**Autonomous load-carrying base, 50 kg**

**Who and why**
- Small factories, labs and hospitals move boxes and equipment by hand between rooms.
- They want a low driverless base with a raised load plate that plans its own path, carries the load and charges itself.

**Volume and cost**
- 200 a year.
- Build cost at most 4,000 euro, bought parts included. Tooling must pay back within the first year.

**Load and driving**
- Payload 50 kg. Its centre may lie anywhere between the front and rear fixings, up to 150 mm above the plate.
- People push the plate by hand: 250 N sideways.
- 1 m/s on the level; slower on ramps is fine.
- Ramps to 7 degrees, including parking without power.
- Door sills and dips of 10 mm.
- 4 hours between charges.

**Size and mass**
- At most 550 mm wide and 620 mm long, with the load surface no higher than 400 mm.
- Turns round on the spot in a 700 mm aisle.
- At most 45 kg empty, so that two people can lift it.

**Must fit**
- Top modules: four M6 fixings, 404 mm across by 224 mm along.
- Charging dock: two contacts at the rear, centres 70 mm above the floor and 52 mm apart, 42 V and 5 A. They must be the rearmost point.

**Surroundings and safety**
- Indoors, dry, 5 to 40 °C, smooth floors, people walking about.
- ISO 3691-4 for driverless trucks: detects people ahead, has emergency stops, and isn't stranded by every passer-by.

**Service**
- A drive wheel or the battery changed in 30 minutes with hand tools.

**Open**
- Processes and suppliers.

**Design reasoning**

## What the ramp and the aisle ask

I size for 95 kg gross, the brief's limits added up.

- Ramp: 95 × 9.81 × sin 7° = 114 N. Speeding up at 0.3 m/s² adds 29 N and rolling at 2 % adds 19 N, together about 160 N.
- On 140 mm tyres that is 160 × 0.07 / 2 = 5.6 N m a wheel.
- 1 m/s is 136 rpm.
- The worst load on the plate is 50 kg over the front fixings.

## Where the wheels go

| Choice | Taken | Alternative, and why it loses |
|---|---|---|
| Drive axle | mid-length, a castor near each corner | in place of the rear castors, 193 mm back: the front corners sweep 975 mm, not 634 |
| Motor | in the wheel hub | geared motor in line, about 150 mm long: each would swing through a side wall of the frame, and two leave 55 mm between them, or 117 mm in a base 550 mm wide, where the battery lies 165 mm across |
| Keeping the tyres down | rocker with a castor and a drive wheel | rigid frame: castors on a rise leave the tyres hanging |
| | | wheels on sprung slides: the laden ramp needs 160 / 0.6 = 267 N on the tyres, over half the empty base's weight, and grip doesn't grow with load |
| Plate supports | two posts and a tie, all behind | four corner posts: the front pair stands in the scanner's 270° view |

## Rockers that turn load into grip

Each rocker pivots 125 mm ahead of the drive axle. Driving forward, its castor touches the floor 48 mm ahead of the pivot, so the tyre takes 48/173 = 28 % of the pivot's load. In reverse it takes 41 %. Load set back bears on the rear castors, which are fixed to the frame.

A spring on the rocker's tail adds grip when the plate is empty: 3.6 N/mm × 15 mm = 54 N, 164 mm behind the pivot. With 50 kg centred I estimate 325 N on the two tyres, or 195 N of grip at a friction of 0.6. Rubber buffers end the swing at 5 degrees, which is 11 mm at the tyre.

The tyre stands well outboard of the pivot, so the load also twists the rocker sideways. The pivot shaft sees about 20 N m at its support. I allow three times that for sills and twisted floors: 60 N m on a 16 mm shaft gives about 165 MPa at its cross-drilled middle, against 305 for normalised C45. Two bushes in a 34 mm hub take the twist.

## The driven hub

- **Torque:** 8.5 N m rated and 25.5 N m peak, against 5.6.
- **Speed:** 230 rpm at most, against 136.
- **Brake:** spring-applied, 7 N m a wheel. The pair gives 2 × 7 / 0.07 = 200 N, 1.8 times the ramp's pull.
- **Bearings:** two 6003, one each side of the tyre's middle plane, so neither carries an overhung load.
- **Axle:** 600 N at the tyre, 62 mm from the rocker's face, gives 37 N m. On the 12 mm flats with their 8.5 mm bore that is about 140 MPa, against at least 650 for 42CrMo4, quenched and tempered. The bore takes the motor cable.

## A plate that overhangs the scanner

Seen from the scanner, the posts lie within 29° of straight back, inside its blind sector of 45° each side. The price is an overhang. With 490 N over the front fixings, 210 mm ahead of the posts, the tie post 106 mm behind them pulls 490 × 210 / 106 = 970 N. The spine, a 25 × 25 × 2 tube, bears 103 N m: 84 MPa against 235, before the skin and rims help. Each rear arm bears as much: 730 N from its post, 142 mm from the spine.

## What 200 a year allows

A press or moulding tool for a shell this size costs tens of thousands, or hundreds of euro on each base in the first year. The cost aim therefore settles the body: laser-cut sheet, bent and rolled. The frame has tabs and slots that locate it for welding.

| Pieces | Material | Process and what it asks |
|---|---|---|
| Base plates, bridges, side walls, cheeks | S235, 2 and 3 mm | laser, brake; tabs, stitch welds |
| Post beam, spine, plate arms | S235 square tube | sawn, drilled |
| Rockers | 6061-T6, 20 mm | laser outline; underside, pivot seat and threads machined |
| Pivot shaft; hubs | C45; S235 | turned; shaft ground |
| Axles | 42CrMo4 | turned, flats milled |
| Rims, motor covers, bearing caps | 6061-T6 | turned; a fit and its pilot in one chucking |
| Tyres | natural rubber | moulded on the rim |
| Castor pads, brake flanges | S235, 5 mm | laser, countersunk |
| Shell, decks, rear panel | DC01, 1 and 1.5 mm | laser, brake, rolls |
| Stop wells | DC01, 1 mm | spun |
| Plate skin; rims | DC01; S235, 2 mm | laser; rims bent |
| Posts; tie post | 6063-T6; 11SMnPb30 | sawn profile; turned hexagon |
| Mast, tray, scanner plate | 5052-H32, 2 mm | laser; mast and tray bent |
| Camera bezel | PA12 | printed |
| Dock block; diffusers | acetal; acrylic | milled from sheet |

Bought: motor sets, brakes, bearings, bushes, castors rated 75 kg, battery, servo driver, safety relay, computer, scanner, camera and switches.

## Power and stopping

The pack holds 37 V × 10 Ah = 370 Wh, or 92 W over 4 hours. Computer, brakes, scanner, relay, contactor and lights take about 55 W, leaving some 37 W for driving and losses.

Four stop buttons, one on each side, and the scanner's protective field act on a safety relay. Buttons at the rear and on the right alone would leave a person ahead or on the left none within reach. The relay first orders a braked stop, then after 1 s opens the contactor and applies the brakes. From 1 m/s the base needs 0.24 m for an assumed 0.24 s response and 1 / (2 × 1.2) = 0.42 m to brake, 0.66 m in all. The field is 0.75 m deep; whether the 0.09 m left covers the scanner's range error has to be worked out. After a button the base waits for a reset; after the field alone it goes on by itself.

## Cables, assembly and service

Each motor cable leaves through the axle, loops so that the rocker can swing, and ends at a plug clipped inside the side wall.

1. Weld and coat the frame, shell and load plate.
2. Fit the shaft, rockers, springs and castors.
3. Clamp the motors from below.
4. Add the power gear, sensor mast, electronics tray and posts.
5. Lower the shell, then fit the rear panel, decks and load plate.
6. Lift in the battery from below.

With the battery out, a wheel comes out downward after its plug, its brake lead and two M6 clamp screws. The battery hangs on four M4 screws. Both jobs need the base lifted, which I accept for a low battery and a closed top. Two people can't hold it up and catch a part as well, so each base needs a service stand, which must be designed before release. It is to bear under the base plates, between the castors, with a shelf raised under the battery or wheel before the screws come out.

## Check against the brief

| Target | Verdict |
|---|---|
| 50 kg | plate's tubes met by calculation, about 85 MPa against 235; the 3 mm shelf that the tie post pulls with 970 N is still to be calculated; proof load to be tested |
| Load centre anywhere between fixings, 150 mm up | level: to be tested, as a full stop leaves an estimated 3 N on the far castors. On 7 degrees: missed; so high a load must lie within 80 mm of the axle |
| 250 N sideways | posts met, about 21 MPa with the push at mid-length and 45 at the front end, against 170; their single-screw joints are still to be calculated. Empty, missed: the push tips with 250 × 0.345 = 86 N m against at most 32 × 9.81 × 0.2 = 63 N m, or 73 at 37 kg, and less because castors only 148 mm out bear much of the weight, unless the tyres slide first |
| 1 m/s | met, the motors reach 1.7 |
| 7 degree ramp | torque and brakes met; grip to be tested; speed held to 0.3 m/s |
| 10 mm sills | travel met, 11 mm. From standstill with the load at its limits: missed, since I estimate a needed friction of up to 0.76; these are taken rolling |
| 4 hours | to be tested |
| 5 to 40 °C | not shown; work out the heat in the closed shell against the battery's and computer's limits |
| Width, length, height | met: 488, 560, 360 mm |
| 700 mm aisle | met, 634 mm |
| 45 kg empty | specified at 32 kg; my sum of parts is nearer 37. Met on either; to be weighed |
| M6 fixings | met, four at 404 × 224 mm |
| Dock | met; contacts 70 mm up, 52 apart, on a 42 V, 5 A circuit; they stand 11 mm out, the rear stop button 9 |
| ISO 3691-4 | missed for a person lying down: the scanner looks out about 280 mm above the floor, so the standard's lying test cylinder, 200 mm thick, passes under its beam. Missed too where the base reverses or shortens its field, as neither the sonars nor the computer are safety-rated. Ahead, not shown: the scanner is bought without the performance level d that the standard asks. The rest to be tested |
| 30 minute service | to be tested, once the stand exists |
| 4,000 euro | not costed; bent sheet, sawn tube and bought motor sets serve it. First-year payback of the tyre mould and spinning former has to be costed too |

Other weak spots:

- With the load far forward, a hard stop nods the frame on to its buffers.
- About 140 N on the empty plate's front edge lifts a castor; step 3 must raise that.
- The computer's choice of a shorter field at low speed isn't safety-rated. On a ramp that field is also too short: a stop from 0.3 m/s at 0.3 m/s² takes 0.07 + 0.15 = 0.22 m, against 0.15.
- Behind the base, only two sonars watch for people.

## Next steps

The model that follows has none of these changes yet. All four steps hold up its release.

1. Fit safety-rated scanners front and rear, looking out at 150 mm, and a safety-rated speed monitor to choose the field, and deepen the short one to cover a stop on the ramp. Cost them first: they may break the 4,000 euro.
2. Set tyres and castors further out to the sides and ballast the frame low, within 550 mm and 45 kg, until the push no longer tips the empty base with step 3's lower plate. Then test it.
3. Move castors and rocker pivots outward fore and aft, and lower the plate into the old scanner's room, until every castor stays loaded with the load at its limits. Work out how far: with step 2, the turning circle may grow by 66 mm.
4. Ask the buyer: may the base back off and take a run at a sill that stopped it?

design.py (build123d, millimetres) builds the pieces and their assembly, and ends with product, the parts list, where each made piece names the folder of its shop programs. Its other words: bodies: what moves as one, the first standing still; joins: how the copies of a body hold; joints: a tree, each at 0 in the pose drawn; stops: copies that meet at the end of a range; rolls: how it runs on the floor; springs: their two ends; cables: drawn only; order: each copy with the way it comes from, and how far; show: about six seconds of the product at work; along: threaded on before the wire is fixed; carries: the load of its use; yearly: how many are made in a year; spec: the ratings, loads, sizes and flows of such a product; drives: what moves each axis; tools: tool points with their payload. Part 1 of 4:

FILE: design.py
"""Autonomous base for 50 kg: two braked hub wheels, each on a sprung rocker with a front castor, two rear castors, a welded
steel frame under a sheet shell, and a load plate on posts. The front faces -y; the robot's left is +x."""
import math

from build123d import *


# ---------------------------------------------------------------- shell and deck
WIDTH, LENGTH, CORNER_R = 470, 540, 100
SKIRT_Z, DECK_Z = 32, 260
SHELL_T, DECK_T, THIN_BEND_R = 1, 1.5, 1  # sheet gauges
DECK_UNDER = DECK_Z - DECK_T
RECESS, RECESS_DEPTH, RECESS_R = 85, 25, 25
RECESS_UNDER = DECK_Z - RECESS_DEPTH - SHELL_T
CORNER_X, CORNER_Y = WIDTH / 2 - CORNER_R, LENGTH / 2 - CORNER_R
RISER_HOLE_D, RISER_HOLE_DROP, RISER_HOLE_ANGLES = 2, 4, (18, 36, 54, 72)
ARCH_LOW, ARCH_TOP, ARCH_H, ARCH_R = 142, 128, 18, 6
WINDOW_W, WINDOW_H, CAMERA_Z = 48, 52, 185
SLIT_X, SLIT_Z, SLIT_L, SLIT_W = 57, 229, 20, 2
LIGHT_L, LIGHT_H, LIGHT_Z, LIGHT_STUD_Y = 200, 16, 212, 108
TIE_SLOT_L, TIE_SLOT_W, TIE_SLOT_GAP = 14, 1.5, 5  # pairs of slots for cable ties
TIE_SIDE_Y, TIE_SIDE_Z, TIE_FRONT_Z, TIE_DECK = 91, 137, 130, (-28, -23)
SEAM_GAP, SEAM_FLANGE, SEAM_HALF = 1, 12, 205  # flanges under the seam
DECK_SLIT_X, DECK_SLIT_Y, DECK_SLIT_L = -102, -60, 100
SCREW_INSET, SIDE_SCREW_YS, FRONT_SCREW_X, REAR_SCREW = 9, (-132, -17, 17, 132), 105, (116, 211)
MAST_SCREW_X, MAST_SCREW_YS = 52, (-224, -192)
LARGE_PORT, LARGE_PORT_AT = (36, 24), (-15, -113)
SMALL_PORT, SMALL_PORT_AT, PORT_LIP = (27, 23), [(32, 69), (100, 63)], 2
ANTENNA_AT, ANTENNA_D, ANTENNA_H, EARTH_AT = [(-62, 57), (-62, 77)], 8, 45, (-74, 27)
LIP, SIDE_LIP_L, END_LIP_L, TONGUE_END = 16, 300, 256, 8  # flanges under the deck
FOOT, FOOT_L, FOOT_INSET, FOOT_END_X, FOOT_SIDE_Y = 20, 50, 13, 75, 118  # flanges on the base plate
RELIEF = THIN_BEND_R + 2 * SHELL_T  # a nick in the wall's edge at each end of a flange

# ---------------------------------------------------------------- load plate and posts
PLATE_W, PLATE_L, PLATE_Z, PLATE_NOTCH = 460, 526, 360, 90
PLATE_OUT_R, PLATE_IN_R = 18, 20
SKIN_T, RIM_T, TUBE, TUBE_WALL, TUBE_R = 2, 2, 25, 2, 3  # gauges and tubes
PLATE_UNDER = PLATE_Z - SKIN_T - TUBE
NOTCH_X, NOTCH_Y = PLATE_W / 2 - PLATE_NOTCH, PLATE_L / 2 - PLATE_NOTCH
PAYLOAD_X, PAYLOAD_YS, PIN_HOLE_Y, PIN_HOLE_D = 202, (-104, 120), -81, 9
SPINE_L, ARM_END, HEAD_HOLE_D = PLATE_L - 2 * RIM_T, 180, 10.5
POST_X, POST_Y, POST_D, POST_SLOT, POST_TAP = 155, 106, 30, 6, 20
TIE_Y, TIE_AF, TIE_THREAD, BOSS_D = 212, 14, 17, 16  # tie post behind the two posts

# ---------------------------------------------------------------- frame
BASE_T, BASE_INSET, BRIDGE_T, WALL_T = 3, 2, 3, 2  # bent at an inside radius of one thickness
FLOOR_WINDOW, FLOOR_WINDOW_Y = (110, 80), 145
BASE_UNDER = SKIRT_Z - BASE_T
CASTOR_X, CASTOR_Y, CASTOR_ROOM, HORN = 148, 193, 75, 36  # the swivelling hoods clear the skirt by 5
WHEEL_BAY_X, WHEEL_BAY_L, ACCESS_D, NUT_ACCESS_D = 136, 150, 16, 30
CABLE_GAP, BATTERY_BAY = 64, (180, 162)  # wheels with their cables, and the battery, come out downward between the two base plates
BRIDGE_IN, BRIDGE_OUT, BRIDGE_HALF, APRON_HALF, SHELF_END = 84, 236, 184, 86, 228
SHELF_WINDOW, SHELF_WINDOW_Y = (100, 76), 152
WALL_X, WALL_TOP, WALL_FLANGE, WALL_HALF, WALL_TAIL = 114, 152, 24, 140, 226
CABLE_ARCH_W, CABLE_ARCH_TOP, CABLE_ARCH_R, WEB_WINDOW, WEB_WINDOW_X = 44, 96, 15, (70, 32), 55
TENON, TENON_PLAY, APRON_TENON_X, WALL_TENON_Y, TAIL_TENON_Y = 20, 0.6, 50, 50, 190
FRONT_TENON_X, REAR_TENON_X = 100, 170
WALL_SLOT = (WALL_T + TENON_PLAY, TENON + TENON_PLAY)
BEAM, BEAM_HALF = 30, 175  # square tube across the rear bridge; it carries the posts
CLIP_Z, CLIP_REACH, CLIP_T, CLIP_W, MOTOR_PLUG_D, MOTOR_PLUG_L = 121, 14, 1, 10, 14, 56
PLUG_AHEAD = 10  # of its clip

# ---------------------------------------------------------------- castors: twin wheel 75, plate 60 x 60
CASTOR_D, CASTOR_W, CASTOR_WHEEL_W, CASTOR_H, CASTOR_TRAIL = 75, 62, 21, 96, 20  # height and trail
CASTOR_PLATE, CASTOR_PLATE_T, CASTOR_HOLES, CASTOR_RACE, CASTOR_PIN = 60, 2, 46, 7, 10
SHELF_Z = CASTOR_H + BRIDGE_T
POST_Z = SHELF_Z + BEAM
POST_L, TIE_L = PLATE_UNDER - POST_Z, PLATE_UNDER - SHELF_Z

# ---------------------------------------------------------------- hub motor; z is outward from the tyre's middle
TRACK, TYRE_D, TYRE_W, TYRE_R = 400, 140, 45, 4
AXLE_Z = TYRE_D / 2
RIM_D, RIM_FACE, CAP_D, CAP_SEAT = 124, TYRE_W / 2, 74, 18
RIM_BACK, RIM_WEB, RIM_STEP, RIM_CLEAR_D = -31, 13, 8, 106
MAGNET_OD, MAGNET_L, IRON_T, MAGNET_T, MAGNETS = 112, 30, 3, 2.5, 30
STATOR_D, STATOR_Z, STATOR_L, STATOR_TEETH, END_TURNS = 100, -21, 28, 27, 5
HALL_PITCH = 3 * 360 / STATOR_TEETH  # three slots, which sets the sensors 120 electrical degrees apart
BEARING_D, BEARING_OD, BEARING_W = 17, 35, 10  # 6003-2RS
OUTER_BEARING_Z, INNER_BEARING_Z = 4, -30
SEAL_OD, SEAL_W, COVER_BACK, COVER_T, SPIGOT_L = 30, 7, -45, 4, 2  # lip seal 17 x 30 x 7
HUB_BOSS_D, BEARING_LIP_D, CAP_T, CAP_DOME_D, CAP_ROOM = 42, 28, 3, 40, 19
COVER_PCD, CAP_PCD, HUB_SCREWS, HUB_TAP = 118, 60, 6, 8
AXLE_END_D, AXLE_FLATS, AXLE_BORE, TIP_BORE, AXLE_TIP, AXLE_SHOULDER = 16, 12, 8.5, 6, 14.5, -48
COLLAR_D, STATOR_SEAT_D, COLLAR_Z, LEAD_HOLE_D, LEAD_HOLE_Z, LEAD_BORE = 22, 20, -8, 8.5, -13.5, 7.2
YOKE_D, SPIDER_T, SPIDER_PCD, SPIDER_HOLE_D, LEAD_TIE = 54, 5, 42, 8, (2.5, 1)
MOTOR_CABLE_D, PHASE_D, HALL_LEAD_D, BOOT_L = 7.5, 2.3, 2, 3  # phases of 1.5 mm2
TIED_Z = COLLAR_Z - PHASE_D - 1.5  # the middle of the four leads under their tie
BRAKE_D, BRAKE_L, BRAKE_BORE, BRAKE_PCD, BRAKE_PLATE_T = 100, 20, 44, 80, 1.5
BRAKE_DISC_D, BRAKE_DISC_T, BRAKE_GAP, BRAKE_HEX, BRAKE_HEX_L = 84, 4, 0.1, 36, 8
BRAKE_SOCKET, BRAKE_SOCKET_Z = (10, 16, 10), 7
ENCODER_D, ENCODER_SCREW_X, ENCODER_MAGNET = 16, 6, (6, 2.5)  # the magnet is poled across its diameter
LEAD_IN, SLIP, PRESS, BOND = 0.5, 0.04, 0.04, 0.06  # chamfers; play, interference and glue gap on diameter
JOURNAL_D, BEARING_SEAT_D, END_FLOAT = BEARING_D - 0.01, BEARING_OD - 0.02, 0.2  # 17 g6 and 35 N7: the outer rings turn

# ---------------------------------------------------------------- rockers
# The frame stands on the two rear castors and the two pivots. A load set forward bears on the pivots, and so adds to the grip;
# one set back bears on the rear castors. A spring on each rocker's tail presses its tyre down, whatever the load.
PIVOT_Y, PIVOT_Z, PIVOT_D, PIVOT_TAP, ROCK = -125, 82, 16, 15, 5  # ROCK: degrees each way, 11 at the tyre
ROCKER_X, ROCKER_T, ROCKER_TOP, ROCKER_R, NOSE_H = 128, 20, 90, 10, 18
NOSE_Y, THROAT_Y, NAPE_YS = -220, -131, (-148, -80)  # the neck runs over the castor's hood
CHEEK_R = 16  # round the pivot shaft
HUB_D, HUB_COLLAR_D, HUB_L, PIVOT_FLOAT = 22, 26, 34, 0.5
BUSH_OD, BUSH_L, BUSH_FLANGE, BUSH_FLANGE_T = 18, 12, 24, 1  # flanged composite bush 16 x 18 x 12
THRUST_WASHER, END_WASHER = (17, 30, 3), (6.4, 25, 1.5)  # ISO 7089 M16; penny washer M6
PIVOT_SPACER = (6.4, 12, -PIVOT_Y - PIVOT_D / 2 - BRIDGE_IN - BRIDGE_T)
ROCKER_IN = ROCKER_X - ROCKER_T / 2
PIVOT_HALF = ROCKER_IN + HUB_L + BUSH_FLANGE_T + PIVOT_FLOAT
THICK_T, CASTOR_PAD, PAD_SCREW_Y, BRAKE_FLANGE_R, KEY_PLAY = 5, 62, 10, 10, 0.2  # castor pads and brake flanges
CLAMP_L, CLAMP_T, CLAMP_GAP, CLAMP_SCREW_Y, CLAMP_TAP = 44, 10, 0.5, 14, 17
ROCKER_UNDER, NOSE_Z = AXLE_Z - AXLE_FLATS / 2 + CLAMP_GAP, CASTOR_H + THICK_T
AXLE_TAIL = ROCKER_IN - TRACK / 2
BRAKE_Z = AXLE_TAIL + ROCKER_T + THICK_T
BUFFER_Y, BUFFER_D, BUFFER_H, BUFFER_R, BUFFER_STUD = 69, 20, 15, 2, 10
SPRING_Y, SADDLE_L, SADDLE_Z, SADDLE_R = 39, 24, 80, 2
BRACKET_T, BRACKET_W, BRACKET_LEG, BRACKET_SCREW_Y, BRACKET_SCREW_Z = 3, 52, 26, 12, 139
BRACKET_Y = (SPRING_Y + BUFFER_Y) / 2
BRACKET_UNDER = round(PIVOT_Z + BUFFER_R + (BUFFER_Y - PIVOT_Y + BUFFER_D / 2 - BUFFER_R) * math.sin(math.radians(ROCK))
                      + (ROCKER_TOP + BUFFER_H - BUFFER_R - PIVOT_Z) * math.cos(math.radians(ROCK)), 1)
SEAT_D, SEAT_T, SEAT_SPIGOT_D, SEAT_H = 19, 1.5, 12.4, 7.5
SPRING_D, SPRING_WIRE, SPRING_COILS, SPRING_FREE = 17, 1.8, 8.5, 54.5  # 3.6 N/mm: 54 N as fitted, 3 and 105 N at the buffers
SPRING_Z = SADDLE_Z + SEAT_T
SPRING_L = BRACKET_UNDER - SEAT_T - SPRING_Z

# ---------------------------------------------------------------- sensors and lights
SCANNER_Y, SCANNER_D, SCANNER_H, SCANNER_FLANGE, SCANNER_FLANGE_T, SCANNER_TURN = -206, 48, 47, 62, 4, -25
SCANNER_PLATE, SCANNER_PCD, SCANNER_BODY_D, SCANNER_BODY_H = (76, 86), 55, 40, 40
ALU_T, ALU_BEND_R = 2, 2
SCANNER_Z = DECK_UNDER + ALU_T
MAST_Y, MAST_TOP_END, MAST_FOOT_END, MAST_HALF, MAST_FOOT_HALF = -246, -160, -208, 62, 85
MAST_FOOT_SCREW, CAMERA_SCREW_X, BEZEL_SCREW_X, CAMERA_PLUG_D = (75, -219), 13, 24, 14
CAMERA, CAMERA_DEPTH, LENS_D, BEZEL, BEZEL_DEPTH = 36, 14, 26, 58, 22
DIFFUSER_L, DIFFUSER_H, DIFFUSER_T, DIFFUSER_BOSS, LIGHT_STANDOFF = 230, 26, 3, 2, 10  # flange
STUD_ROOM, LIGHT_WASHER, LIGHT_HOLE_D = (6, 1.2), (3.2, 9, 0.8), 3.7  # washer ISO 7093 M3
LIGHT_BOARD, LEDS, LED_PITCH, LIGHT_PLUG_X, BOARD_T, BOARD_R = (228, 24), 12, 15, 96, 1.6, 2

# ---------------------------------------------------------------- supply and control
BATTERY, PAD_T, PAD_FITTED = (165, 110, 72), 4, 2.7
STRAP_W, STRAP_FOOT, STRAP_SCREW, BATTERY_LIP = 50, 78, (15, 68), 25
HATCH_T, HATCH_EARS, HATCH_SCREW = 2, (152, 208), (62, 95)
BATTERY_Z = BASE_UNDER + PAD_FITTED
STRAP_TOP = BATTERY_Z + BATTERY[2] + PAD_FITTED + DECK_T
DRIVER, DRIVER_Y, DRIVER_HOLES, EAR_T = (150, 97, 31), -152, (140, 60), 3
SWITCHGEAR_Y, SWITCHGEAR_HOLES, CONTACTOR_X, RESISTOR_X = 184, 76, 84, -84
RELAY, RELAY_Y, RELAY_Z, RELAY_STEP = (99, 22.5, 114.5), 172, 4, (15, 30)
RAIL, RAIL_T, RAIL_HOLES = (35, 50, 7.5), 1, 38  # top-hat rail, EN 60715
TRAY, TRAY_LIP, TRAY_SCREW, TRAY_GROMMET = (220, 290), 12, (100, 120), (66, 2)
TRAY_Z = WALL_TOP + ALU_T
HARNESS_D, HARNESS_CLIP_AT = 10, (-24, 10)  # holds the end of the battery's service loop
COMPUTER, COMPUTER_Y, COMPUTER_HOLES, PC_SOCKET = (140, 96, 46), -78, (156, 60), 8
GYRO, GYRO_HOLES = (28, 34, 14), 44
POWER_BOARD, POWER_BOARD_Y, POWER_BOARD_HOLES, STANDOFF_L = (170, 104), 80, (160, 94), 10
POWER_BOARD_Z = WALL_TOP + STANDOFF_L
POWER_PLUGS = {"computer": (-62, -43), "scanner": (-50, -43), "driver": (25.5, -43), "right brake": (40, -43), "left brake": (50, -43),
               "right light": (61, -43), "left light": (70, -43), "signals": (77, 0),
               "supply": (-66, 43), "dock": (-40, 43), "charger": (-20, 43), "relay": (24, 43), "coil": (48, 43)}
PANEL, PANEL_OPENING, PANEL_HOLES, PANEL_X, PANEL_Z = (142, 80), (114, 56), (128, 66), -24, 205
PANEL_PITCH = 28
BREAKER_X, FUSE_X, BUTTON_X, SOCKET_X = (PANEL_X + 44 - k * PANEL_PITCH for k in range(4))
UPPER_ROW, LOWER_ROW = PANEL_Z + PANEL_PITCH / 2, PANEL_Z - PANEL_PITCH / 2
BREAKER, BREAKER_OPENING, BREAKER_HOLES, BREAKER_STUDS = (19, 50, 40), (15, 30), 42, 24
REAR_STOP, FRONT_STOP = (90, PANEL_Z), (93, 190)  # x, z on the end walls, toward the left; the front one clears the sensor mast by 2
SIDE_STOP = (-125, 152)  # y, z on both side walls, toward the front
STOP_COLLAR_D, STOP_COLLAR_T, STOP_H, STOP_DEPTH = 45, 1, 39, 47
WELL_FLOOR_D, WELL_MOUTH_D, WELL_FLANGE_D, WELL_DEPTH, WELL_R, WELL_HOLE = 52, 68, 84, 30, 3, 74
STOP_PROUD = STOP_H + STOP_COLLAR_T - WELL_DEPTH - SHELL_T  # less than the dock's contacts stand out
SONAR_X, SONAR_Z, RECEIVER_Z = 110, 150, 110
STOP_HOLE, BUTTON_HOLE = 22.3, 16.2  # 22 mm and 16 mm panel devices; GX16 and M12 sockets, fuse holders, sensors
DOCK_BLOCK, DOCK_Z, DOCK_SCREW_X, DOCK_OPENING = (130, 30, 10), 70, 57, (84, 20)
CONTACT, CONTACT_X, CONTACT_SUNK, CONTACT_R, CONTACT_PLAY = (40, 20, 4), 26, 3, 4, 0.2
CONTACT_SLEEVE = (4.2, 6, DOCK_BLOCK[2] - CONTACT_SUNK)  # contact, sleeve and terminal are clamped metal to metal

# ---------------------------------------------------------------- standard fasteners, by thread
CLEAR = {2: 2.4, 3: 3.4, 4: 4.5, 5: 5.5, 6: 6.6, 8: 9}
WIDE = {3: 4, 4: 5, 6: 7}  # clearance holes that meet a welded piece
PITCH = {2: 0.4, 3: 0.5, 4: 0.7, 5: 0.8, 6: 1, 8: 1.25}
CAP_HEAD = {2: (3.8, 1.5), 4: (7, 3), 6: (10, 5), 8: (13, 6)}  # ISO 4762: head, key
BUTTON_HEAD = {3: (5.7, 1.65, 2), 4: (7.6, 2.2, 2.5), 5: (9.5, 2.75, 3), 6: (10.5, 3.3, 4)}  # ISO 7380
SUNK_HEAD, SUNK_KEY = 2.24, {3: 2, 4: 2.5, 5: 3}  # ISO 10642
LOCK_NUT = {3: (5.5, 4), 4: (7, 5), 5: (8, 6.2), 8: (13, 9.5)}  # M3 and M4 to ISO 10511, M5 and M8 taller: flats, height
CLINCH = {3: (4.2, 6.3, 1.5), 4: (5.4, 7.9, 2), 5: (6.4, 8.7, 2), 6: (8.7, 11, 4)}  # hole, body, height
TIE_WASHER = (8.4, 24, 2)  # ISO 7093 M8

UP, DOWN = (Align.CENTER, Align.CENTER, Align.MIN), (Align.CENTER, Align.CENTER, Align.MAX)
CUT = Mode.SUBTRACT
LEFT, RIGHT, FORE, AFT, ABOVE, BELOW = (1, 0, 0), (-1, 0, 0), (0, -1, 0), (0, 1, 0), (0, 0, 1), (0, 0, -1)


# ================================================================ patterns and shared features
def both(value):
    return (value, -value)


def grid(xs, ys):
    return [(x, y) for x in xs for y in ys]


def corners(size, y=0):
    return grid(both(size[0] / 2), (y + size[1] / 2, y - size[1] / 2))


def circle_of(pcd, count, start=0):
    angles = [math.radians(start + 360 * k / count) for k in range(count)]
    return [(pcd / 2 * math.cos(a), pcd / 2 * math.sin(a)) for a in angles]


def level(z):
    return Plane.XY.offset(z)


def side_face(x):
    """Looks along x; its sketch axes are y and z."""
    return Plane.YZ.offset(x)


def end_face(y):
    """Looks toward the front; its sketch axes are x and z."""
    return Plane.XZ.offset(-y)


def drill(face, points, diameter, depth):
    with Locations(face), Locations(*points):
        Cylinder(diameter / 2, depth, align=DOWN, mode=CUT)


def tap(face, points, thread, depth, drilled):
    """A blind tapped hole: the thread at its major diameter, then the tap drill with its point."""
    core = round(thread - PITCH[thread] + 0.01, 1) / 2
    drill(face, points, thread, depth)
    drill(face, points, 2 * core, drilled)
    with Locations(face.offset(-drilled)), Locations(*points):
        Cone(0, core, core * math.tan(math.radians(31)), align=DOWN, mode=CUT)


def countersink(face, points, thread, depth):
    head, hole = SUNK_HEAD * thread + 0.2, CLEAR[thread]
    drill(face, points, hole, depth)
    with Locations(face), Locations(*points):
        Cone(hole / 2, head / 2, (head - hole) / 2, align=DOWN, mode=CUT)


def window(face, points, size, radius, depth):
    """Rectangular openings; a radius of half the height gives a slot."""
    with BuildSketch(face) as opening:
        with Locations(*points):
            if 2 * radius >= min(size):
                SlotOverall(max(size), min(size), rotation=90 * (size[1] > size[0]))
            elif radius:
                RectangleRounded(*size, radius)
            else:
                Rectangle(*size)
    extrude(opening.sketch, amount=depth, dir=-face.z_dir, mode=CUT)


def tie_slots(face, points, depth):
    pairs = [(u, v + step) for u, v in points for step in both(TIE_SLOT_GAP / 2)]
    window(face, pairs, (TIE_SLOT_L, TIE_SLOT_W), TIE_SLOT_W / 2, depth)


def near(vertices, *points):
    return [vertices.sort_by_distance((*point, 0))[0] for point in points]


def bent_section(plane, path, thickness, radii):
    """Section of a sheet with square bends. The metal lies left of the path; radii are inside radii."""
    points = [Vector(*p) for p in path]
    ways = [(b - a).normalized() for a, b in zip(points, points[1:])]
    lefts = [Vector(-way.Y, way.X) for way in ways]
    radii = radii if isinstance(radii, list) else [radii] * (len(points) - 2)
    with BuildSketch(plane) as section:
        with BuildLine():
            for shift in (0, thickness):
                here = points[0] + lefts[0] * shift
                for k, inside in enumerate(radii):
                    turns_left = ways[k].cross(ways[k + 1]).Z > 0
                    radius = inside + (thickness - shift if turns_left else shift)
                    corner = points[k + 1] + (lefts[k] + lefts[k + 1]) * shift
                    start, end = corner - ways[k] * radius, corner + ways[k + 1] * radius
                    if (start - here).length > 1e-6:
                        Line(here, start)
                    RadiusArc(start, end, -radius if turns_left else radius)
                    here = end
                if (points[-1] + lefts[-1] * shift - here).length > 1e-6:
                    Line(here, points[-1] + lefts[-1] * shift)
            for k in (0, -1):
                Line(points[k], points[k] + lefts[k] * thickness)
        make_face()
    return section.sketch


def turned_section(points, chamfered=(), size=LEAD_IN):
    """Half section (radius, z) of a round piece; the listed corners, by number, are chamfered."""
    with BuildSketch(Plane.XZ) as section:
        with BuildLine():
            Polyline(*points, close=True)
        make_face()
        if chamfered:
            chamfer(near(section.vertices(), *(points[k] for k in chamfered)), size)
    return section.sketch


def tube_section(plane, size=TUBE):
    with BuildSketch(plane) as section:
        RectangleRounded(size, size, TUBE_R)
        RectangleRounded(size - 2 * TUBE_WALL, size - 2 * TUBE_WALL, TUBE_R - TUBE_WALL, mode=CUT)
    return section.sketch


def tube_boss(bore, length):
    """Welded into a hole through both walls of a tube."""
    radius = (BOSS_D - 0.2) / 2
    with BuildPart() as boss:
        revolve(turned_section([(bore / 2, 0), (radius, 0), (radius, length), (bore / 2, length)], (1, 2)), Axis.Z)
    return boss.part


def hexagon(face, flats, height, mode=Mode.ADD):
    with BuildSketch(face) as outline:
        RegularPolygon(flats / 2, 6, major_radius=False)
    extrude(outline.sketch, amount=height, dir=face.z_dir, mode=mode)


CASTORS = grid(both(CASTOR_X), (-CASTOR_Y, CASTOR_Y))
CASTOR_PATTERN = corners((CASTOR_HOLES, CASTOR_HOLES))
CASTOR_STUDS = [(x + u, y + v) for x, y in CASTORS for u, v in CASTOR_PATTERN]
FRONT_STUDS, REAR_STUDS = ([p for p in CASTOR_STUDS if p[1] * s > 0] for s in (-1, 1))
PAD_SCREWS = grid([ROCKER_X - CASTOR_X], both(PAD_SCREW_Y))
BRACKET_SCREWS = grid([BRACKET_Y + v for v in both(BRACKET_SCREW_Y)], [BRACKET_SCREW_Z])
SEAT_HOLES = grid([ROCKER_X], both(SPRING_Y - BRACKET_Y))
POSTS = grid(both(POST_X), [POST_Y])
FOOT_SCREWS = grid(both(WIDTH / 2 - FOOT_INSET), both(FOOT_SIDE_Y)) + grid(both(FOOT_END_X), both(LENGTH / 2 - FOOT_INSET))
EDGE_SCREWS = grid(both(WIDTH / 2 - SCREW_INSET), SIDE_SCREW_YS) + grid(both(FRONT_SCREW_X), [SCREW_INSET - LENGTH / 2])
REAR_SCREWS = grid(both(REAR_SCREW[0]), [REAR_SCREW[1]])
MAST_SCREWS = grid(both(MAST_SCREW_X), MAST_SCREW_YS)
DECK_SCREWS = EDGE_SCREWS + REAR_SCREWS + MAST_SCREWS
SCANNER_SCREWS = [(x, y + SCANNER_Y) for x, y in circle_of(SCANNER_PCD, 4, 45)]
SCANNER_SOCKETS = [(-9, 0), (9, 0), (0, -12)]
MAST_FEET = grid(both(MAST_FOOT_SCREW[0]), [MAST_FOOT_SCREW[1]])
DRIVER_SCREWS = corners(DRIVER_HOLES, DRIVER_Y)
SWITCHGEAR_SCREWS = grid((CONTACTOR_X, RESISTOR_X), [SWITCHGEAR_Y + v for v in both(SWITCHGEAR_HOLES / 2)])
RAIL_SCREWS = grid([0], [RELAY_Y + v for v in both(RAIL_HOLES / 2)])
STRAP_STUDS = grid(both(STRAP_SCREW[0]), both(STRAP_SCREW[1]))
HATCH_SCREWS = grid(both(HATCH_SCREW[0]), both(HATCH_SCREW[1]))
TRAY_SCREWS = grid(both(TRAY_SCREW[0]), both(TRAY_SCREW[1]))
TRAY_GROMMETS = grid(both(TRAY_GROMMET[0]), [TRAY_GROMMET[1]])
COMPUTER_SCREWS = corners(COMPUTER_HOLES, COMPUTER_Y)
GYRO_SCREWS = grid([0], both(GYRO_HOLES / 2))
BOARD_HOLES = corners(POWER_BOARD_HOLES) + grid([0], both(POWER_BOARD_HOLES[1] / 2))
BOARD_SCREWS = [(x, y + POWER_BOARD_Y) for x, y in BOARD_HOLES]
PAYLOAD_HOLES = grid(both(PAYLOAD_X), PAYLOAD_YS)
CLAMP_SCREWS = grid([0], both(CLAMP_SCREW_Y))
COVER_SCREWS, CAP_SCREWS = circle_of(COVER_PCD, HUB_SCREWS, 30), circle_of(CAP_PCD, HUB_SCREWS, 30)
ENCODER_SCREWS, BRAKE_SCREWS = grid([0], both(ENCODER_SCREW_X)), circle_of(BRAKE_PCD, 3)
SPIDER_HOLES = circle_of(SPIDER_PCD, 6)
PANEL_DEVICES = [(PANEL_X - x, z - PANEL_Z) for x, z in grid((FUSE_X, BUTTON_X, SOCKET_X), (UPPER_ROW, LOWER_ROW))]  # seen from behind
BREAKER_AT = (PANEL_X - BREAKER_X, 0)
BREAKER_SCREWS = grid(BREAKER_AT[:1], both(BREAKER_HOLES / 2))
REAR_SENSORS = [(SONAR_X, SONAR_Z), (-SONAR_X, SONAR_Z), (0, RECEIVER_Z)]


# ================================================================ frame
def make_base_plate():
    """Drawn as the rear one; cut for both bridges, so that it serves in front as well."""
    with BuildPart() as plate:
        with BuildSketch(level(BASE_UNDER)) as outline:
            RectangleRounded(WIDTH - 2 * BASE_INSET, LENGTH - 2 * BASE_INSET, CORNER_R - BASE_INSET)
            with Locations((0, CABLE_GAP / 2)):
                Rectangle(2 * WIDTH, LENGTH, align=(Align.CENTER, Align.MAX), mode=CUT)
            with Locations(*grid(both(CASTOR_X), [CASTOR_Y])):
                Circle(CASTOR_ROOM, mode=CUT)
            with Locations(*grid(both(CASTOR_X + CASTOR_ROOM - HORN), [CASTOR_Y + CASTOR_ROOM - HORN])):
                Rectangle(2 * CASTOR_ROOM, 2 * CASTOR_ROOM, mode=CUT)
            with Locations(*grid(both(WIDTH / 2), [0])):
                RectangleRounded(WIDTH - 2 * WHEEL_BAY_X, WHEEL_BAY_L, 6, mode=CUT)
            RectangleRounded(*BATTERY_BAY, 4, mode=CUT)
            with Locations(*[(x, y + ACCESS_D / 2) for x, y in POSTS]):  # way in for the posts' screws
                SlotCenterToCenter(ACCESS_D, ACCESS_D, rotation=90, mode=CUT)
            fillet(outline.vertices().group_by(Axis.X)[0] + outline.vertices().group_by(Axis.X)[-1]
                   + outline.vertices().group_by(Axis.Y)[0] + outline.vertices().group_by(Axis.Y)[-1], 3)
        extrude(amount=BASE_T)
        top = level(SKIRT_Z)
        webs = grid(both(FRONT_TENON_X) + both(REAR_TENON_X), [BRIDGE_IN + BRIDGE_T / 2])
        webs += grid(both(APRON_TENON_X), [BRIDGE_OUT - BRIDGE_T / 2])
        window(top, webs, (TENON + TENON_PLAY, BRIDGE_T + TENON_PLAY), 0, BASE_T)
        window(top, grid(both(WALL_X - WALL_T / 2), [WALL_TENON_Y]), WALL_SLOT, 0, BASE_T)
        window(top, [(0, FLOOR_WINDOW_Y)], FLOOR_WINDOW, 15, BASE_T)
        drill(top, [p for p in FOOT_SCREWS if p[1] > 0], WIDE[4], BASE_T)
        drill(top, [p for p in HATCH_SCREWS if p[1] > 0], CLINCH[4][0], BASE_T)
        drill(top, [(0, TIE_Y)], NUT_ACCESS_D, BASE_T)
    return plate.part


def bridge(half, tenon_x, nuts):
    """A shelf on a web and an apron, as it stands at the rear."""
    foot = SKIRT_Z - BASE_T + LEAD_IN
    path = [(BRIDGE_OUT, foot), (BRIDGE_OUT, SHELF_Z), (BRIDGE_IN, SHELF_Z), (BRIDGE_IN, foot)]
    with BuildPart() as part:
        extrude(bent_section(Plane.YZ, path, BRIDGE_T, BRIDGE_T), amount=half + TENON / 2, both=True)
        with BuildSketch() as plan:
            with Locations((0, SHELF_END)):
                Rectangle(2 * half, SHELF_END, align=(Align.CENTER, Align.MAX))
            fillet(plan.vertices().group_by(Axis.Y)[-1], 10)
            with Locations((0, BRIDGE_OUT)):
                Rectangle(2 * APRON_HALF, 40, align=(Align.CENTER, Align.CENTER))
        extrude(amount=SHELF_Z, mode=Mode.INTERSECT)
        with BuildSketch():  # all of the foot but the tenons is cut back to the base plate
            Rectangle(WIDTH, LENGTH)
            with Locations(*grid(both(tenon_x), [BRIDGE_IN]), *grid(both(APRON_TENON_X), [BRIDGE_OUT])):
                Rectangle(TENON, TENON, mode=CUT)
        extrude(amount=SKIRT_Z, mode=CUT)
        top = level(SHELF_Z)
        window(end_face(BRIDGE_IN), grid(both(WEB_WINDOW_X), [(SKIRT_Z + SHELF_Z) / 2]), WEB_WINDOW, 10, BRIDGE_T)
        window(top, grid(both(WALL_X - WALL_T / 2), [TAIL_TENON_Y]), WALL_SLOT, 0, BRIDGE_T)
        drill(top, nuts, CLINCH[4][0], BRIDGE_T)
    return part.part


def make_front_bridge():
    """It ends at the side walls; the rockers swing outside them."""
    with BuildPart() as part:
        add(bridge(WALL_X, FRONT_TENON_X, [(x, -y) for x, y in DRIVER_SCREWS + MAST_FEET]))
        window(level(SHELF_Z), [(0, SHELF_WINDOW_Y)], SHELF_WINDOW, 15, BRIDGE_T)
        window(level(SHELF_Z), grid(both(WALL_X), [-PIVOT_Y]), (2 * BRIDGE_T, TENON + TENON_PLAY), 0, BRIDGE_T)  # for the cheeks
        drill(end_face(BRIDGE_IN), [(0, PIVOT_Z)], WIDE[6], BRIDGE_T)
    return part.part


def make_rear_bridge():
    with BuildPart() as part:
        add(bridge(BRIDGE_HALF, REAR_TENON_X, SWITCHGEAR_SCREWS + RAIL_SCREWS))
        drill(level(SHELF_Z), REAR_STUDS, 5, BRIDGE_T)
        drill(level(SHELF_Z), [(0, TIE_Y)], CLEAR[8], BRIDGE_T)
        drill(level(SHELF_Z), POSTS, ACCESS_D, BRIDGE_T)  # the posts' screws bear on their bosses
    return part.part


def make_pivot_cheek():
    """Welded under the front bridge's shelf, in line with a side wall; it carries one end of the pivot shaft."""
    web, front, low, relief = -BRIDGE_IN - BRIDGE_T, PIVOT_Y - CHEEK_R, PIVOT_Z - CHEEK_R, BRIDGE_T + 1
    with BuildPart() as cheek:
        with BuildSketch(Plane.YZ) as outline:
            Polygon((front, low), (web, low), (web, CASTOR_H - relief), (web - relief, CASTOR_H), (front, CASTOR_H), align=None)
            fillet(near(outline.vertices(), (front, low)), CHEEK_R)
            with Locations((PIVOT_Y, CASTOR_H)):
                Rectangle(TENON, 2 * (BRIDGE_T - LEAD_IN))
        extrude(amount=BRIDGE_T / 2, both=True)
        drill(side_face(BRIDGE_T / 2), [(PIVOT_Y, PIVOT_Z)], PIVOT_D + KEY_PLAY, BRIDGE_T)
    return cheek.part


def make_side_wall():
    """Cut alike at both ends, so that it serves on either side."""
    path = [(WALL_X, BASE_UNDER), (WALL_X, WALL_TOP), (WALL_X - WALL_FLANGE, WALL_TOP)]
    half = [(BRIDGE_IN, SKIRT_Z), (BRIDGE_IN, SHELF_Z), (WALL_TAIL, SHELF_Z), (WALL_TAIL, SHELF_Z + 14),
            (WALL_HALF, WALL_TOP - 12), (WALL_HALF, WALL_TOP + 1)]
    with BuildPart() as wall:
        extrude(bent_section(Plane.XZ, path, WALL_T, WALL_T), amount=WALL_TAIL, both=True)
        with BuildSketch(Plane.YZ):
            Polygon(*half, *[(-y, z) for y, z in reversed(half)], align=None)
            with Locations(*grid(both(WALL_TENON_Y), [SKIRT_Z])):
                Rectangle(TENON, 2 * (BASE_T - LEAD_IN))
            with Locations(*grid(both(TAIL_TENON_Y), [SHELF_Z])):
                Rectangle(TENON, 2 * (BRIDGE_T - LEAD_IN))
            with Locations(*grid(both(POST_Y), [SHELF_Z])):
                RectangleRounded(BEAM + TENON_PLAY, 2 * BEAM, TUBE_R - 1, mode=CUT)
        extrude(amount=WALL_X + 1, mode=Mode.INTERSECT)
        arch = (CABLE_ARCH_W, 2 * (CABLE_ARCH_TOP - SKIRT_Z))  # open downward, for the motor's cable
        window(side_face(WALL_X), [(0, SKIRT_Z)], arch, CABLE_ARCH_R, WALL_T)
        drill(side_face(WALL_X), [(s * y, z) for y, z in BRACKET_SCREWS for s in both(1)], CLINCH[6][0], WALL_T)
        drill(side_face(WALL_X), [(0, CLIP_Z)], CLINCH[4][0], WALL_T)
        drill(level(WALL_TOP), [p for p in TRAY_SCREWS if p[0] > 0], CLINCH[4][0], WALL_T)
    return wall.part


def make_post_beam():
    with BuildPart() as beam:
        extrude(tube_section(Plane.YZ, BEAM), amount=BEAM_HALF, both=True)
        drill(level(BEAM / 2), grid(both(POST_X), [0]), BOSS_D, BEAM)
    return beam.part


def make_post_boss():
    """Keeps a post's screw from crushing the beam."""
    return tube_boss(CLEAR[8], BEAM)


# ================================================================ rockers
def rocker_outline():
    chin, tail = -CASTOR_Y + CASTOR_PAD / 2 + 2, BUFFER_Y + BUFFER_D / 2
    throat, brow, nape = (THROAT_Y, ROCKER_UNDER), (NOSE_Y, NOSE_Z + NOSE_H), list(zip(NAPE_YS, (NOSE_Z + NOSE_H, ROCKER_TOP)))
    with BuildSketch() as outline:
        Polygon((NOSE_Y, NOSE_Z), (chin, NOSE_Z), throat, (tail, ROCKER_UNDER), (tail, ROCKER_TOP), *reversed(nape), brow, align=None)
        fillet(near(outline.vertices(), throat, brow, *nape), ROCKER_R)
        with Locations((SPRING_Y, ROCKER_TOP)):  # saddle for the spring's seat
            RectangleRounded(SADDLE_L, 2 * (ROCKER_TOP - SADDLE_Z), SADDLE_R, mode=CUT)
    return outline.sketch


def make_rocker():
    """Carries a castor ahead of its pivot and a drive wheel behind it."""
    face = side_face(ROCKER_T / 2)
    with BuildPart() as rocker:
        with BuildSketch(Plane.YZ):
            add(rocker_outline())
            with Locations((0, AXLE_Z)):  # the axle's upper flat bears on the slot's floor
                Rectangle(AXLE_END_D + SLIP, AXLE_FLATS, mode=CUT)
        extrude(amount=ROCKER_T / 2, both=True)
        drill(face, [(PIVOT_Y, PIVOT_Z)], HUB_D, ROCKER_T)  # 22 H7
        tap(level(ROCKER_UNDER).reverse(), CLAMP_SCREWS, 6, CLAMP_TAP, CLAMP_TAP + 3)
        drill(level(ROCKER_TOP), [(0, BUFFER_Y)], 6, ROCKER_TOP - ROCKER_UNDER)  # M6
        drill(level(SADDLE_Z), [(0, SPRING_Y)], 5, SADDLE_Z - ROCKER_UNDER)  # M5
        drill(level(NOSE_Z + NOSE_H), [(0, v - CASTOR_Y) for u, v in PAD_SCREWS], 5, NOSE_H)  # M5
    return rocker.part


def make_pivot_hub():
    """Pressed into a rocker up to its collar; it sets the bushes apart, toward the tyre."""
    bore, spigot, collar = BUSH_OD / 2, (HUB_D + PRESS) / 2, HUB_COLLAR_D / 2  # bush seats 18 H7
    outline = [(bore, 0), (spigot, 0), (spigot, ROCKER_T), (collar, ROCKER_T), (collar, HUB_L), (bore, HUB_L)]
    with BuildPart() as hub:
        revolve(turned_section(outline, (0, 1, 4, 5)), Axis.Z)
    return hub.part


def make_pivot_shaft():
    radius = (PIVOT_D - SLIP) / 2
    with BuildPart() as shaft:
        revolve(turned_section([(0, -PIVOT_HALF), (radius, -PIVOT_HALF), (radius, PIVOT_HALF), (0, PIVOT_HALF)], (1, 2)), Axis.Z)
        for end in (level(PIVOT_HALF), level(-PIVOT_HALF).reverse()):
            tap(end, [(0, 0)], 6, PIVOT_TAP, PIVOT_TAP + 4)
        drill(end_face(-PIVOT_D / 2), [(0, 0)], 6, PIVOT_D)  # M6, for the screw that keeps it from turning
    return shaft.part


def make_bush():
    foot = BUSH_FLANGE_T - BUSH_L
    outline = [(PIVOT_D / 2, foot), (BUSH_OD / 2, foot), (BUSH_OD / 2, 0), (BUSH_FLANGE / 2, 0),
               (BUSH_FLANGE / 2, BUSH_FLANGE_T), (PIVOT_D / 2, BUSH_FLANGE_T)]
    with BuildPart() as bush:
        revolve(turned_section(outline, (0, 1, 5), 0.3), Axis.Z)
    return bush.part


def make_clamp_cap():
    with BuildPart() as cap:
        Box(ROCKER_T, CLAMP_L, CLAMP_T, align=UP)
        drill(level(CLAMP_T), CLAMP_SCREWS, CLEAR[6], CLAMP_T)
    return cap.part


def make_castor_pad():
    with BuildPart() as pad:
        with BuildSketch():
            RectangleRounded(CASTOR_PAD, CASTOR_PAD, 5)
        extrude(amount=THICK_T)
        drill(level(THICK_T), CASTOR_PATTERN, 5, THICK_T)
        countersink(Plane.XY.reverse(), PAD_SCREWS, 5, THICK_T)
    return pad.part


def make_buffer():
    with BuildPart() as buffer:
        Cylinder(BUFFER_D / 2, BUFFER_H, align=UP)
        fillet(buffer.edges().group_by(Axis.Z)[-1], BUFFER_R)
        Cylinder(3, BUFFER_STUD, align=DOWN)  # M6
    return buffer.part


def make_wheel_spring():
    return make_sleeve(SPRING_D - 2 * SPRING_WIRE, SPRING_D, SPRING_L)


def make_spring_seat():
    bore, spigot = CLEAR[5] / 2, SEAT_SPIGOT_D / 2
    outline = [(bore, 0), (SEAT_D / 2, 0), (SEAT_D / 2, SEAT_T), (spigot, SEAT_T), (spigot, SEAT_H), (bore, SEAT_H)]
    with BuildPart() as spring_seat:
        revolve(turned_section(outline, (4,)), Axis.Z)
    return spring_seat.part


def make_upper_bracket():
    """Holds the spring down, and meets the upper buffer when a drive wheel has risen as far as it may. It serves on either side."""
    path = [(WALL_X, BRACKET_UNDER + BRACKET_LEG), (WALL_X, BRACKET_UNDER), (WALL_X + BRACKET_LEG, BRACKET_UNDER)]
    with BuildPart() as bracket:
        extrude(bent_section(Plane.XZ, path, BRACKET_T, BRACKET_T), amount=BRACKET_W / 2, both=True)
        fillet(bracket.edges().filter_by(Axis.Z).group_by(Axis.X)[-1] + bracket.edges().filter_by(Axis.X).group_by(Axis.Z)[-1], 3)
        drill(side_face(WALL_X + BRACKET_T), grid(both(BRACKET_SCREW_Y), [BRACKET_SCREW_Z]), WIDE[6], BRACKET_T)
        drill(level(BRACKET_UNDER + BRACKET_T), SEAT_HOLES, CLINCH[5][0], BRACKET_T)
    return bracket.part


# ================================================================ hub motor
def make_axle():
    bore, seat, end = AXLE_BORE / 2, JOURNAL_D / 2, AXLE_END_D / 2
    shoulder = OUTER_BEARING_Z - END_FLOAT
    stator, collar_back = (STATOR_SEAT_D + PRESS) / 2, INNER_BEARING_Z + BEARING_W  # the stator's seat is knurled
    point = (AXLE_BORE - TIP_BORE) / 2 * math.tan(math.radians(20))  # the drill's cone
    outline = [(bore, AXLE_TAIL), (end, AXLE_TAIL), (end, AXLE_SHOULDER + 0.5),
               (seat, AXLE_SHOULDER + 2), (seat, collar_back), (COLLAR_D / 2, collar_back), (COLLAR_D / 2, COLLAR_Z),
               (stator, COLLAR_Z), (stator, shoulder), (seat, shoulder), (seat, AXLE_TIP), (TIP_BORE / 2, AXLE_TIP),
               (TIP_BORE / 2, COLLAR_Z + point), (bore, COLLAR_Z)]
    with BuildPart() as axle:
        revolve(turned_section(outline, (1, 8, 10)), Axis.Z)
        with Locations(*[(x, 0, BRAKE_Z) for x in both(AXLE_FLATS)]):  # flats for the rocker and the brake flange
            Box(AXLE_FLATS, AXLE_END_D, BRAKE_Z - AXLE_TAIL, align=DOWN, mode=CUT)
        drill(Plane((0, COLLAR_D / 2, LEAD_HOLE_Z), z_dir=AFT), [(0, 0)], LEAD_HOLE_D, COLLAR_D / 2)
        tap(level(AXLE_TIP), ENCODER_SCREWS, 2, 5.5, 7)
    return axle.part


def make_rim():
    seat, recess = (MAGNET_OD + BOND) / 2, CAP_D / 2 + 0.2
    outline = [(HUB_BOSS_D / 2, RIM_WEB), (RIM_CLEAR_D / 2, RIM_WEB), (RIM_CLEAR_D / 2, RIM_STEP), (seat, RIM_STEP),
               (seat, RIM_BACK), (RIM_D / 2, RIM_BACK), (RIM_D / 2, RIM_FACE), (recess, RIM_FACE), (recess, CAP_SEAT),
               (HUB_BOSS_D / 2, CAP_SEAT)]
    with BuildPart() as rim:
        revolve(turned_section(outline, (4, 5, 6, 7, 9)), Axis.Z)
        tap(level(RIM_BACK).reverse(), COVER_SCREWS, 3, HUB_TAP, HUB_TAP + 2)
        drill(level(CAP_SEAT), CAP_SCREWS, 3, CAP_SEAT - RIM_WEB)  # M3
    return rim.part


def make_tyre():
    with BuildPart() as tyre:
        with BuildSketch(Plane.XZ) as section:
            with Locations(((RIM_D + TYRE_D) / 4, -LEAD_IN / 2)):
                Rectangle((TYRE_D - RIM_D) / 2, TYRE_W - LEAD_IN)
            fillet(section.vertices().group_by(Axis.X)[-1], TYRE_R)
        revolve(axis=Axis.Z)
    return tyre.part


def make_motor_cover():
    spigot, boss, back = MAGNET_OD / 2, HUB_BOSS_D / 2, RIM_BACK - COVER_T
    seal_floor, mouth = COVER_BACK + SEAL_W, INNER_BEARING_Z + BEARING_W
    outline = [(SEAL_OD / 2, COVER_BACK), (boss, COVER_BACK), (boss, back), (RIM_D / 2, back), (RIM_D / 2, RIM_BACK),
               (spigot, RIM_BACK), (spigot, RIM_BACK + SPIGOT_L), (boss, RIM_BACK + SPIGOT_L), (boss, mouth),
               (BEARING_SEAT_D / 2, mouth), (BEARING_SEAT_D / 2, INNER_BEARING_Z), (BEARING_LIP_D / 2, INNER_BEARING_Z),
               (BEARING_LIP_D / 2, seal_floor), (SEAL_OD / 2, seal_floor)]
    with BuildPart() as cover:
        revolve(turned_section(outline, (0, 1, 3, 6, 8, 9)), Axis.Z)
        with BuildSketch(level(COVER_BACK)):  # the hexagon that turns the brake disc
            Circle(boss + 1)
            RegularPolygon(BRAKE_HEX / 2, 6, major_radius=False, mode=CUT)
        extrude(amount=BRAKE_HEX_L, mode=CUT)
        drill(level(RIM_BACK), COVER_SCREWS, 3.2, COVER_T)
    return cover.part


def make_brake_flange():
    """Keyed on the axle's flats; it takes the brake's torque."""
    with BuildPart() as flange:
        with BuildSketch() as outline:
            RegularPolygon(BRAKE_PCD / 2 + 2 * BRAKE_FLANGE_R, 3)
            fillet(outline.vertices(), BRAKE_FLANGE_R)
        extrude(amount=THICK_T)
        with BuildSketch():
            Circle((AXLE_END_D + KEY_PLAY) / 2)
            Rectangle(AXLE_FLATS + KEY_PLAY, 2 * AXLE_END_D, mode=Mode.INTERSECT)
        extrude(amount=THICK_T, mode=CUT)
        countersink(Plane.XY.reverse(), BRAKE_SCREWS, 4, THICK_T)
    return flange.part


def make_brake_body():
    """Magnet, springs and armature, and on three pillars the plate against which they press the disc."""
    magnet = BRAKE_L - BRAKE_PLATE_T - BRAKE_DISC_T - 2 * BRAKE_GAP
    with BuildPart() as body:
        Cylinder(BRAKE_D / 2, magnet, align=UP)
        with PolarLocations((BRAKE_D + BRAKE_DISC_D) / 4, 3, 60):
            Cylinder(3, BRAKE_L, align=UP)
        with Locations((0, 0, BRAKE_L)):
            Cylinder(BRAKE_D / 2, BRAKE_PLATE_T, align=DOWN)
        with Locations((0, -BRAKE_D / 2, BRAKE_SOCKET_Z)):  # keyed socket, in front, where a hand reaches it through the wheel bay
            Box(*BRAKE_SOCKET)
        drill(level(BRAKE_L), [(0, 0)], BRAKE_BORE, BRAKE_L)
        drill(Plane.XY.reverse(), BRAKE_SCREWS, 4, 9)  # M4
    return body.part

def make_brake_disc():
    with BuildPart() as disc:
        Cylinder(BRAKE_DISC_D / 2, BRAKE_DISC_T, align=UP)
        hexagon(Plane.XY, BRAKE_HEX + BRAKE_GAP, BRAKE_DISC_T, CUT)
    return disc.part


def make_bearing_cap():
    pilot, face = (HUB_BOSS_D - SLIP) / 2, CAP_SEAT + CAP_T
    shoulder, pocket = OUTER_BEARING_Z + BEARING_W, (ENCODER_MAGNET[0] + 0.1) / 2
    outline = [(BEARING_SEAT_D / 2, OUTER_BEARING_Z), (pilot, OUTER_BEARING_Z), (pilot, CAP_SEAT), (CAP_D / 2, CAP_SEAT),
               (CAP_D / 2, face), (CAP_DOME_D / 2 + 3, face), (CAP_DOME_D / 2, RIM_FACE), (0, RIM_FACE),
               (0, CAP_ROOM + ENCODER_MAGNET[1]), (pocket, CAP_ROOM + ENCODER_MAGNET[1]), (pocket, CAP_ROOM),
               (BEARING_LIP_D / 2, CAP_ROOM), (BEARING_LIP_D / 2, shoulder), (BEARING_SEAT_D / 2, shoulder)]
    with BuildPart() as cap:
        revolve(turned_section(outline, (0, 1, 4)), Axis.Z)
        countersink(level(face), CAP_SCREWS, 3, CAP_T)
    return cap.part


def make_stator_core():
    with BuildPart() as core:
        with BuildSketch(level(STATOR_Z)):
            Circle(STATOR_D / 2)
            with PolarLocations(40.5, STATOR_TEETH, 180 / STATOR_TEETH):  # winding slots and their mouths
                Polygon((-7.5, -1.6), (7, -3.2), (7, -1), (11, -1), (11, 1), (7, 1), (7, 3.2), (-7.5, 1.6), align=None, mode=CUT)
            Circle(YOKE_D / 2, mode=CUT)
        extrude(amount=STATOR_L)
        web, hub = COLLAR_Z + SPIDER_T, OUTER_BEARING_Z - 1
        revolve(turned_section([(STATOR_SEAT_D / 2, COLLAR_Z), (YOKE_D / 2, COLLAR_Z), (YOKE_D / 2, web), (15, web), (15, hub),
                                (STATOR_SEAT_D / 2, hub)], (0,)), Axis.Z)  # spider
        drill(level(web), SPIDER_HOLES, SPIDER_HOLE_D, SPIDER_T)
    return core.part


def make_stator_winding():
    with BuildPart() as winding:
        with BuildSketch(side_face(35)) as turn:
            with Locations((0, STATOR_Z + STATOR_L / 2)):
                RectangleRounded(7.8, STATOR_L + 2 * END_TURNS, 3.5)
                Rectangle(4.7, STATOR_L, mode=CUT)
        coil = extrude(turn.sketch, amount=12, mode=Mode.PRIVATE)
        with PolarLocations(0, STATOR_TEETH):
            add(coil)
        with Locations((0, 0, STATOR_Z - END_TURNS + 1)):  # the links from coil to coil
            Cylinder(36, 3, align=UP)
            Cylinder(32, 3, align=UP, mode=CUT)
        with BuildSketch(level(STATOR_Z - END_TURNS)):  # insulating strip under the Hall board
            SlotArc(CenterArc((0, 0), 41, 50, 80, mode=Mode.PRIVATE), 10)
        extrude(amount=0.8)
    return winding.part


def make_hall_board():
    z = STATOR_Z - END_TURNS
    with BuildPart() as board:
        with BuildSketch(level(z)):
            SlotArc(CenterArc((0, 0), 42, 50, 80, mode=Mode.PRIVATE), 13)
        extrude(amount=-BOARD_T)
        with Locations((0, 0, z)), PolarLocations(48, 3, 90 - HALL_PITCH, 2 * HALL_PITCH, endpoint=True):
            Box(1, 3, END_TURNS, align=UP)  # three sensors
    return board.part


def make_magnet_ring():
    bore = MAGNET_OD / 2 - IRON_T
    with BuildPart() as rotor:
        with BuildSketch(level(RIM_STEP - MAGNET_L)):
            Circle(MAGNET_OD / 2)
            Circle(bore - MAGNET_T, mode=CUT)
            with PolarLocations(bore - MAGNET_T, MAGNETS):  # gaps between the magnets
                Rectangle(2 * MAGNET_T, 1, mode=CUT)
        extrude(amount=MAGNET_L)
        chamfer(rotor.edges().filter_by(GeomType.CIRCLE).group_by(SortBy.RADIUS)[-1], LEAD_IN)
    return rotor.part


def bearing_ring(bore, outside):
    with BuildPart() as ring:
        revolve(turned_section([(bore / 2, 0), (outside / 2, 0), (outside / 2, BEARING_W), (bore / 2, BEARING_W)],
                               (0, 3) if bore == BEARING_D else (1, 2), 0.3), Axis.Z)
    return ring.part


def make_inner_ring():
    return bearing_ring(BEARING_D, 22.8)


def make_outer_ring():
    return bearing_ring(23, BEARING_OD)


def make_shaft_seal():
    shaft, case = BEARING_D / 2, SEAL_OD / 2
    outline = [(10, 0), (case - 0.5, 0), (case, 0.7), (case, 6.3), (case - 0.5, SEAL_W), (13.3, SEAL_W), (13.3, 2),
               (10.6, 2), (11, 6.6), (10, 6.6), (shaft, 5), (10, 2)]
    with BuildPart() as seal:
        revolve(turned_section(outline), Axis.Z)
    return seal.part


def make_lead_bush():
    """Lines the axle's cross hole, where the motor's leads leave it."""
    bore, hole, foot = LEAD_BORE / 2, LEAD_HOLE_D / 2, (AXLE_BORE - COLLAR_D) / 2
    with BuildPart() as bush:
        revolve(turned_section([(bore, foot), (hole, foot), (hole, 0), (hole + 1, 0), (hole + 1, 0.8), (bore, 0.8)]), Axis.Z)
    return bush.part


def make_lead_tie():
    """Through two holes of the spider; it holds the leads away from the turning cover."""
    (x, y), (wide, thick) = SPIDER_HOLES[1], LEAD_TIE
    half, top = x - math.sqrt(SPIDER_HOLE_D ** 2 - wide ** 2) / 2, COLLAR_Z + SPIDER_T
    with BuildPart() as tie:
        with BuildSketch(end_face(y)):
            for more, mode in ((thick, Mode.ADD), (0, CUT)):
                Polygon((-half - more, top + more), (-half - more, COLLAR_Z - more / 2), (-PHASE_D - more / 2, TIED_Z - PHASE_D - more),
                        (PHASE_D + more / 2, TIED_Z - PHASE_D - more), (half + more, COLLAR_Z - more / 2), (half + more, top + more),
                        align=None, mode=mode)
        extrude(amount=wide / 2, both=True)
    return tie.part


def make_cable_boot():
    """Seals the motor's cable in the axle's tail."""
    cable, bore = MOTOR_CABLE_D / 2, AXLE_BORE / 2
    with BuildPart() as boot:
        revolve(turned_section([(cable, -BOOT_L), (5, -BOOT_L), (5.8, 0), (bore, 0), (bore, 8), (cable, 8)]), Axis.Z)
    return boot.part


def p_clip(diameter):
    """The origin is its screw's place on the sheet, and what it holds lies along x."""
    outside = diameter / 2 + CLIP_T
    with BuildPart() as clip:
        with BuildSketch(Plane.YZ):
            with Locations((-CLIP_W / 2, 0)):
                Rectangle(CLIP_W / 2 + CLIP_REACH, 2 * CLIP_T, align=(Align.MIN, Align.MIN))
            with Locations((CLIP_REACH, outside)):
                Circle(outside)
                Circle(diameter / 2, mode=CUT)
        extrude(amount=CLIP_W / 2, both=True)
        drill(level(2 * CLIP_T), [(0, 0)], CLEAR[4], 2 * CLIP_T)
    return clip.part


def make_cable_clip():
    return p_clip(MOTOR_PLUG_D)


def make_harness_clip():
    return p_clip(HARNESS_D)


def make_motor_plug():
    """Both halves of the in-line connector at which a wheel is unplugged."""
    with BuildPart() as plug:
        Cylinder(MOTOR_PLUG_D / 2, MOTOR_PLUG_L)
        chamfer(plug.edges().filter_by(GeomType.CIRCLE), 1)
    return plug.part


def make_encoder():
    with BuildPart() as encoder:
        Cylinder(ENCODER_D / 2, BOARD_T, align=UP)
        drill(level(BOARD_T), ENCODER_SCREWS, 2.2, BOARD_T)
        Box(5, 4, BOARD_T + 1.5, align=UP)  # the sensing chip, on the axis
    return encoder.part


def make_encoder_magnet():
    with BuildPart() as magnet:
        Cylinder(ENCODER_MAGNET[0] / 2, ENCODER_MAGNET[1], align=UP)
    return magnet.part


# ================================================================ castor; its wheels trail toward +x
def make_castor_mount():
    with BuildPart() as mount:
        with BuildSketch():
            RectangleRounded(CASTOR_PLATE, CASTOR_PLATE, 4)
        extrude(amount=-CASTOR_PLATE_T)
        drill(Plane.XY, corners((CASTOR_HOLES, CASTOR_HOLES)), 6, CASTOR_PLATE_T)
        Cylinder(21.5, CASTOR_PLATE_T + CASTOR_RACE, align=DOWN)
        Cylinder(CASTOR_PIN / 2, 42, align=DOWN)
    return mount.part


def make_castor_fork():
    axle, web = (CASTOR_TRAIL, CASTOR_D / 2 - CASTOR_H), CASTOR_W - 2 * CASTOR_WHEEL_W - 0.4
    with BuildPart() as fork:
        with BuildSketch(Plane.XZ):  # hood
            with Locations(axle):
                Circle(CASTOR_D / 2 + 3)
                Circle(CASTOR_D / 2 + 1, mode=CUT)
                Rectangle(3 * CASTOR_D, CASTOR_D, rotation=15, align=(Align.CENTER, Align.MAX), mode=CUT)
        extrude(amount=CASTOR_W / 2 - 0.5, both=True)
        with BuildSketch(Plane.XZ):  # web between the wheels
            with Locations(axle):
                Circle(CASTOR_D / 2 + 2)
                Rectangle(3 * CASTOR_D, CASTOR_D, rotation=15, align=(Align.CENTER, Align.MAX), mode=CUT)
                Circle(CASTOR_D / 2 - 8)
        extrude(amount=web / 2, both=True)
        with Locations((0, 0, -CASTOR_PLATE_T - CASTOR_RACE - 0.1)):
            Cylinder(web / 2 - 0.3, 38, align=DOWN)
        with Locations(Plane.XZ), Locations(axle):
            Cylinder(4, CASTOR_W - 8)
        drill(Plane.XY, [(0, 0)], CASTOR_PIN + 0.1, 42.2)
    return fork.part
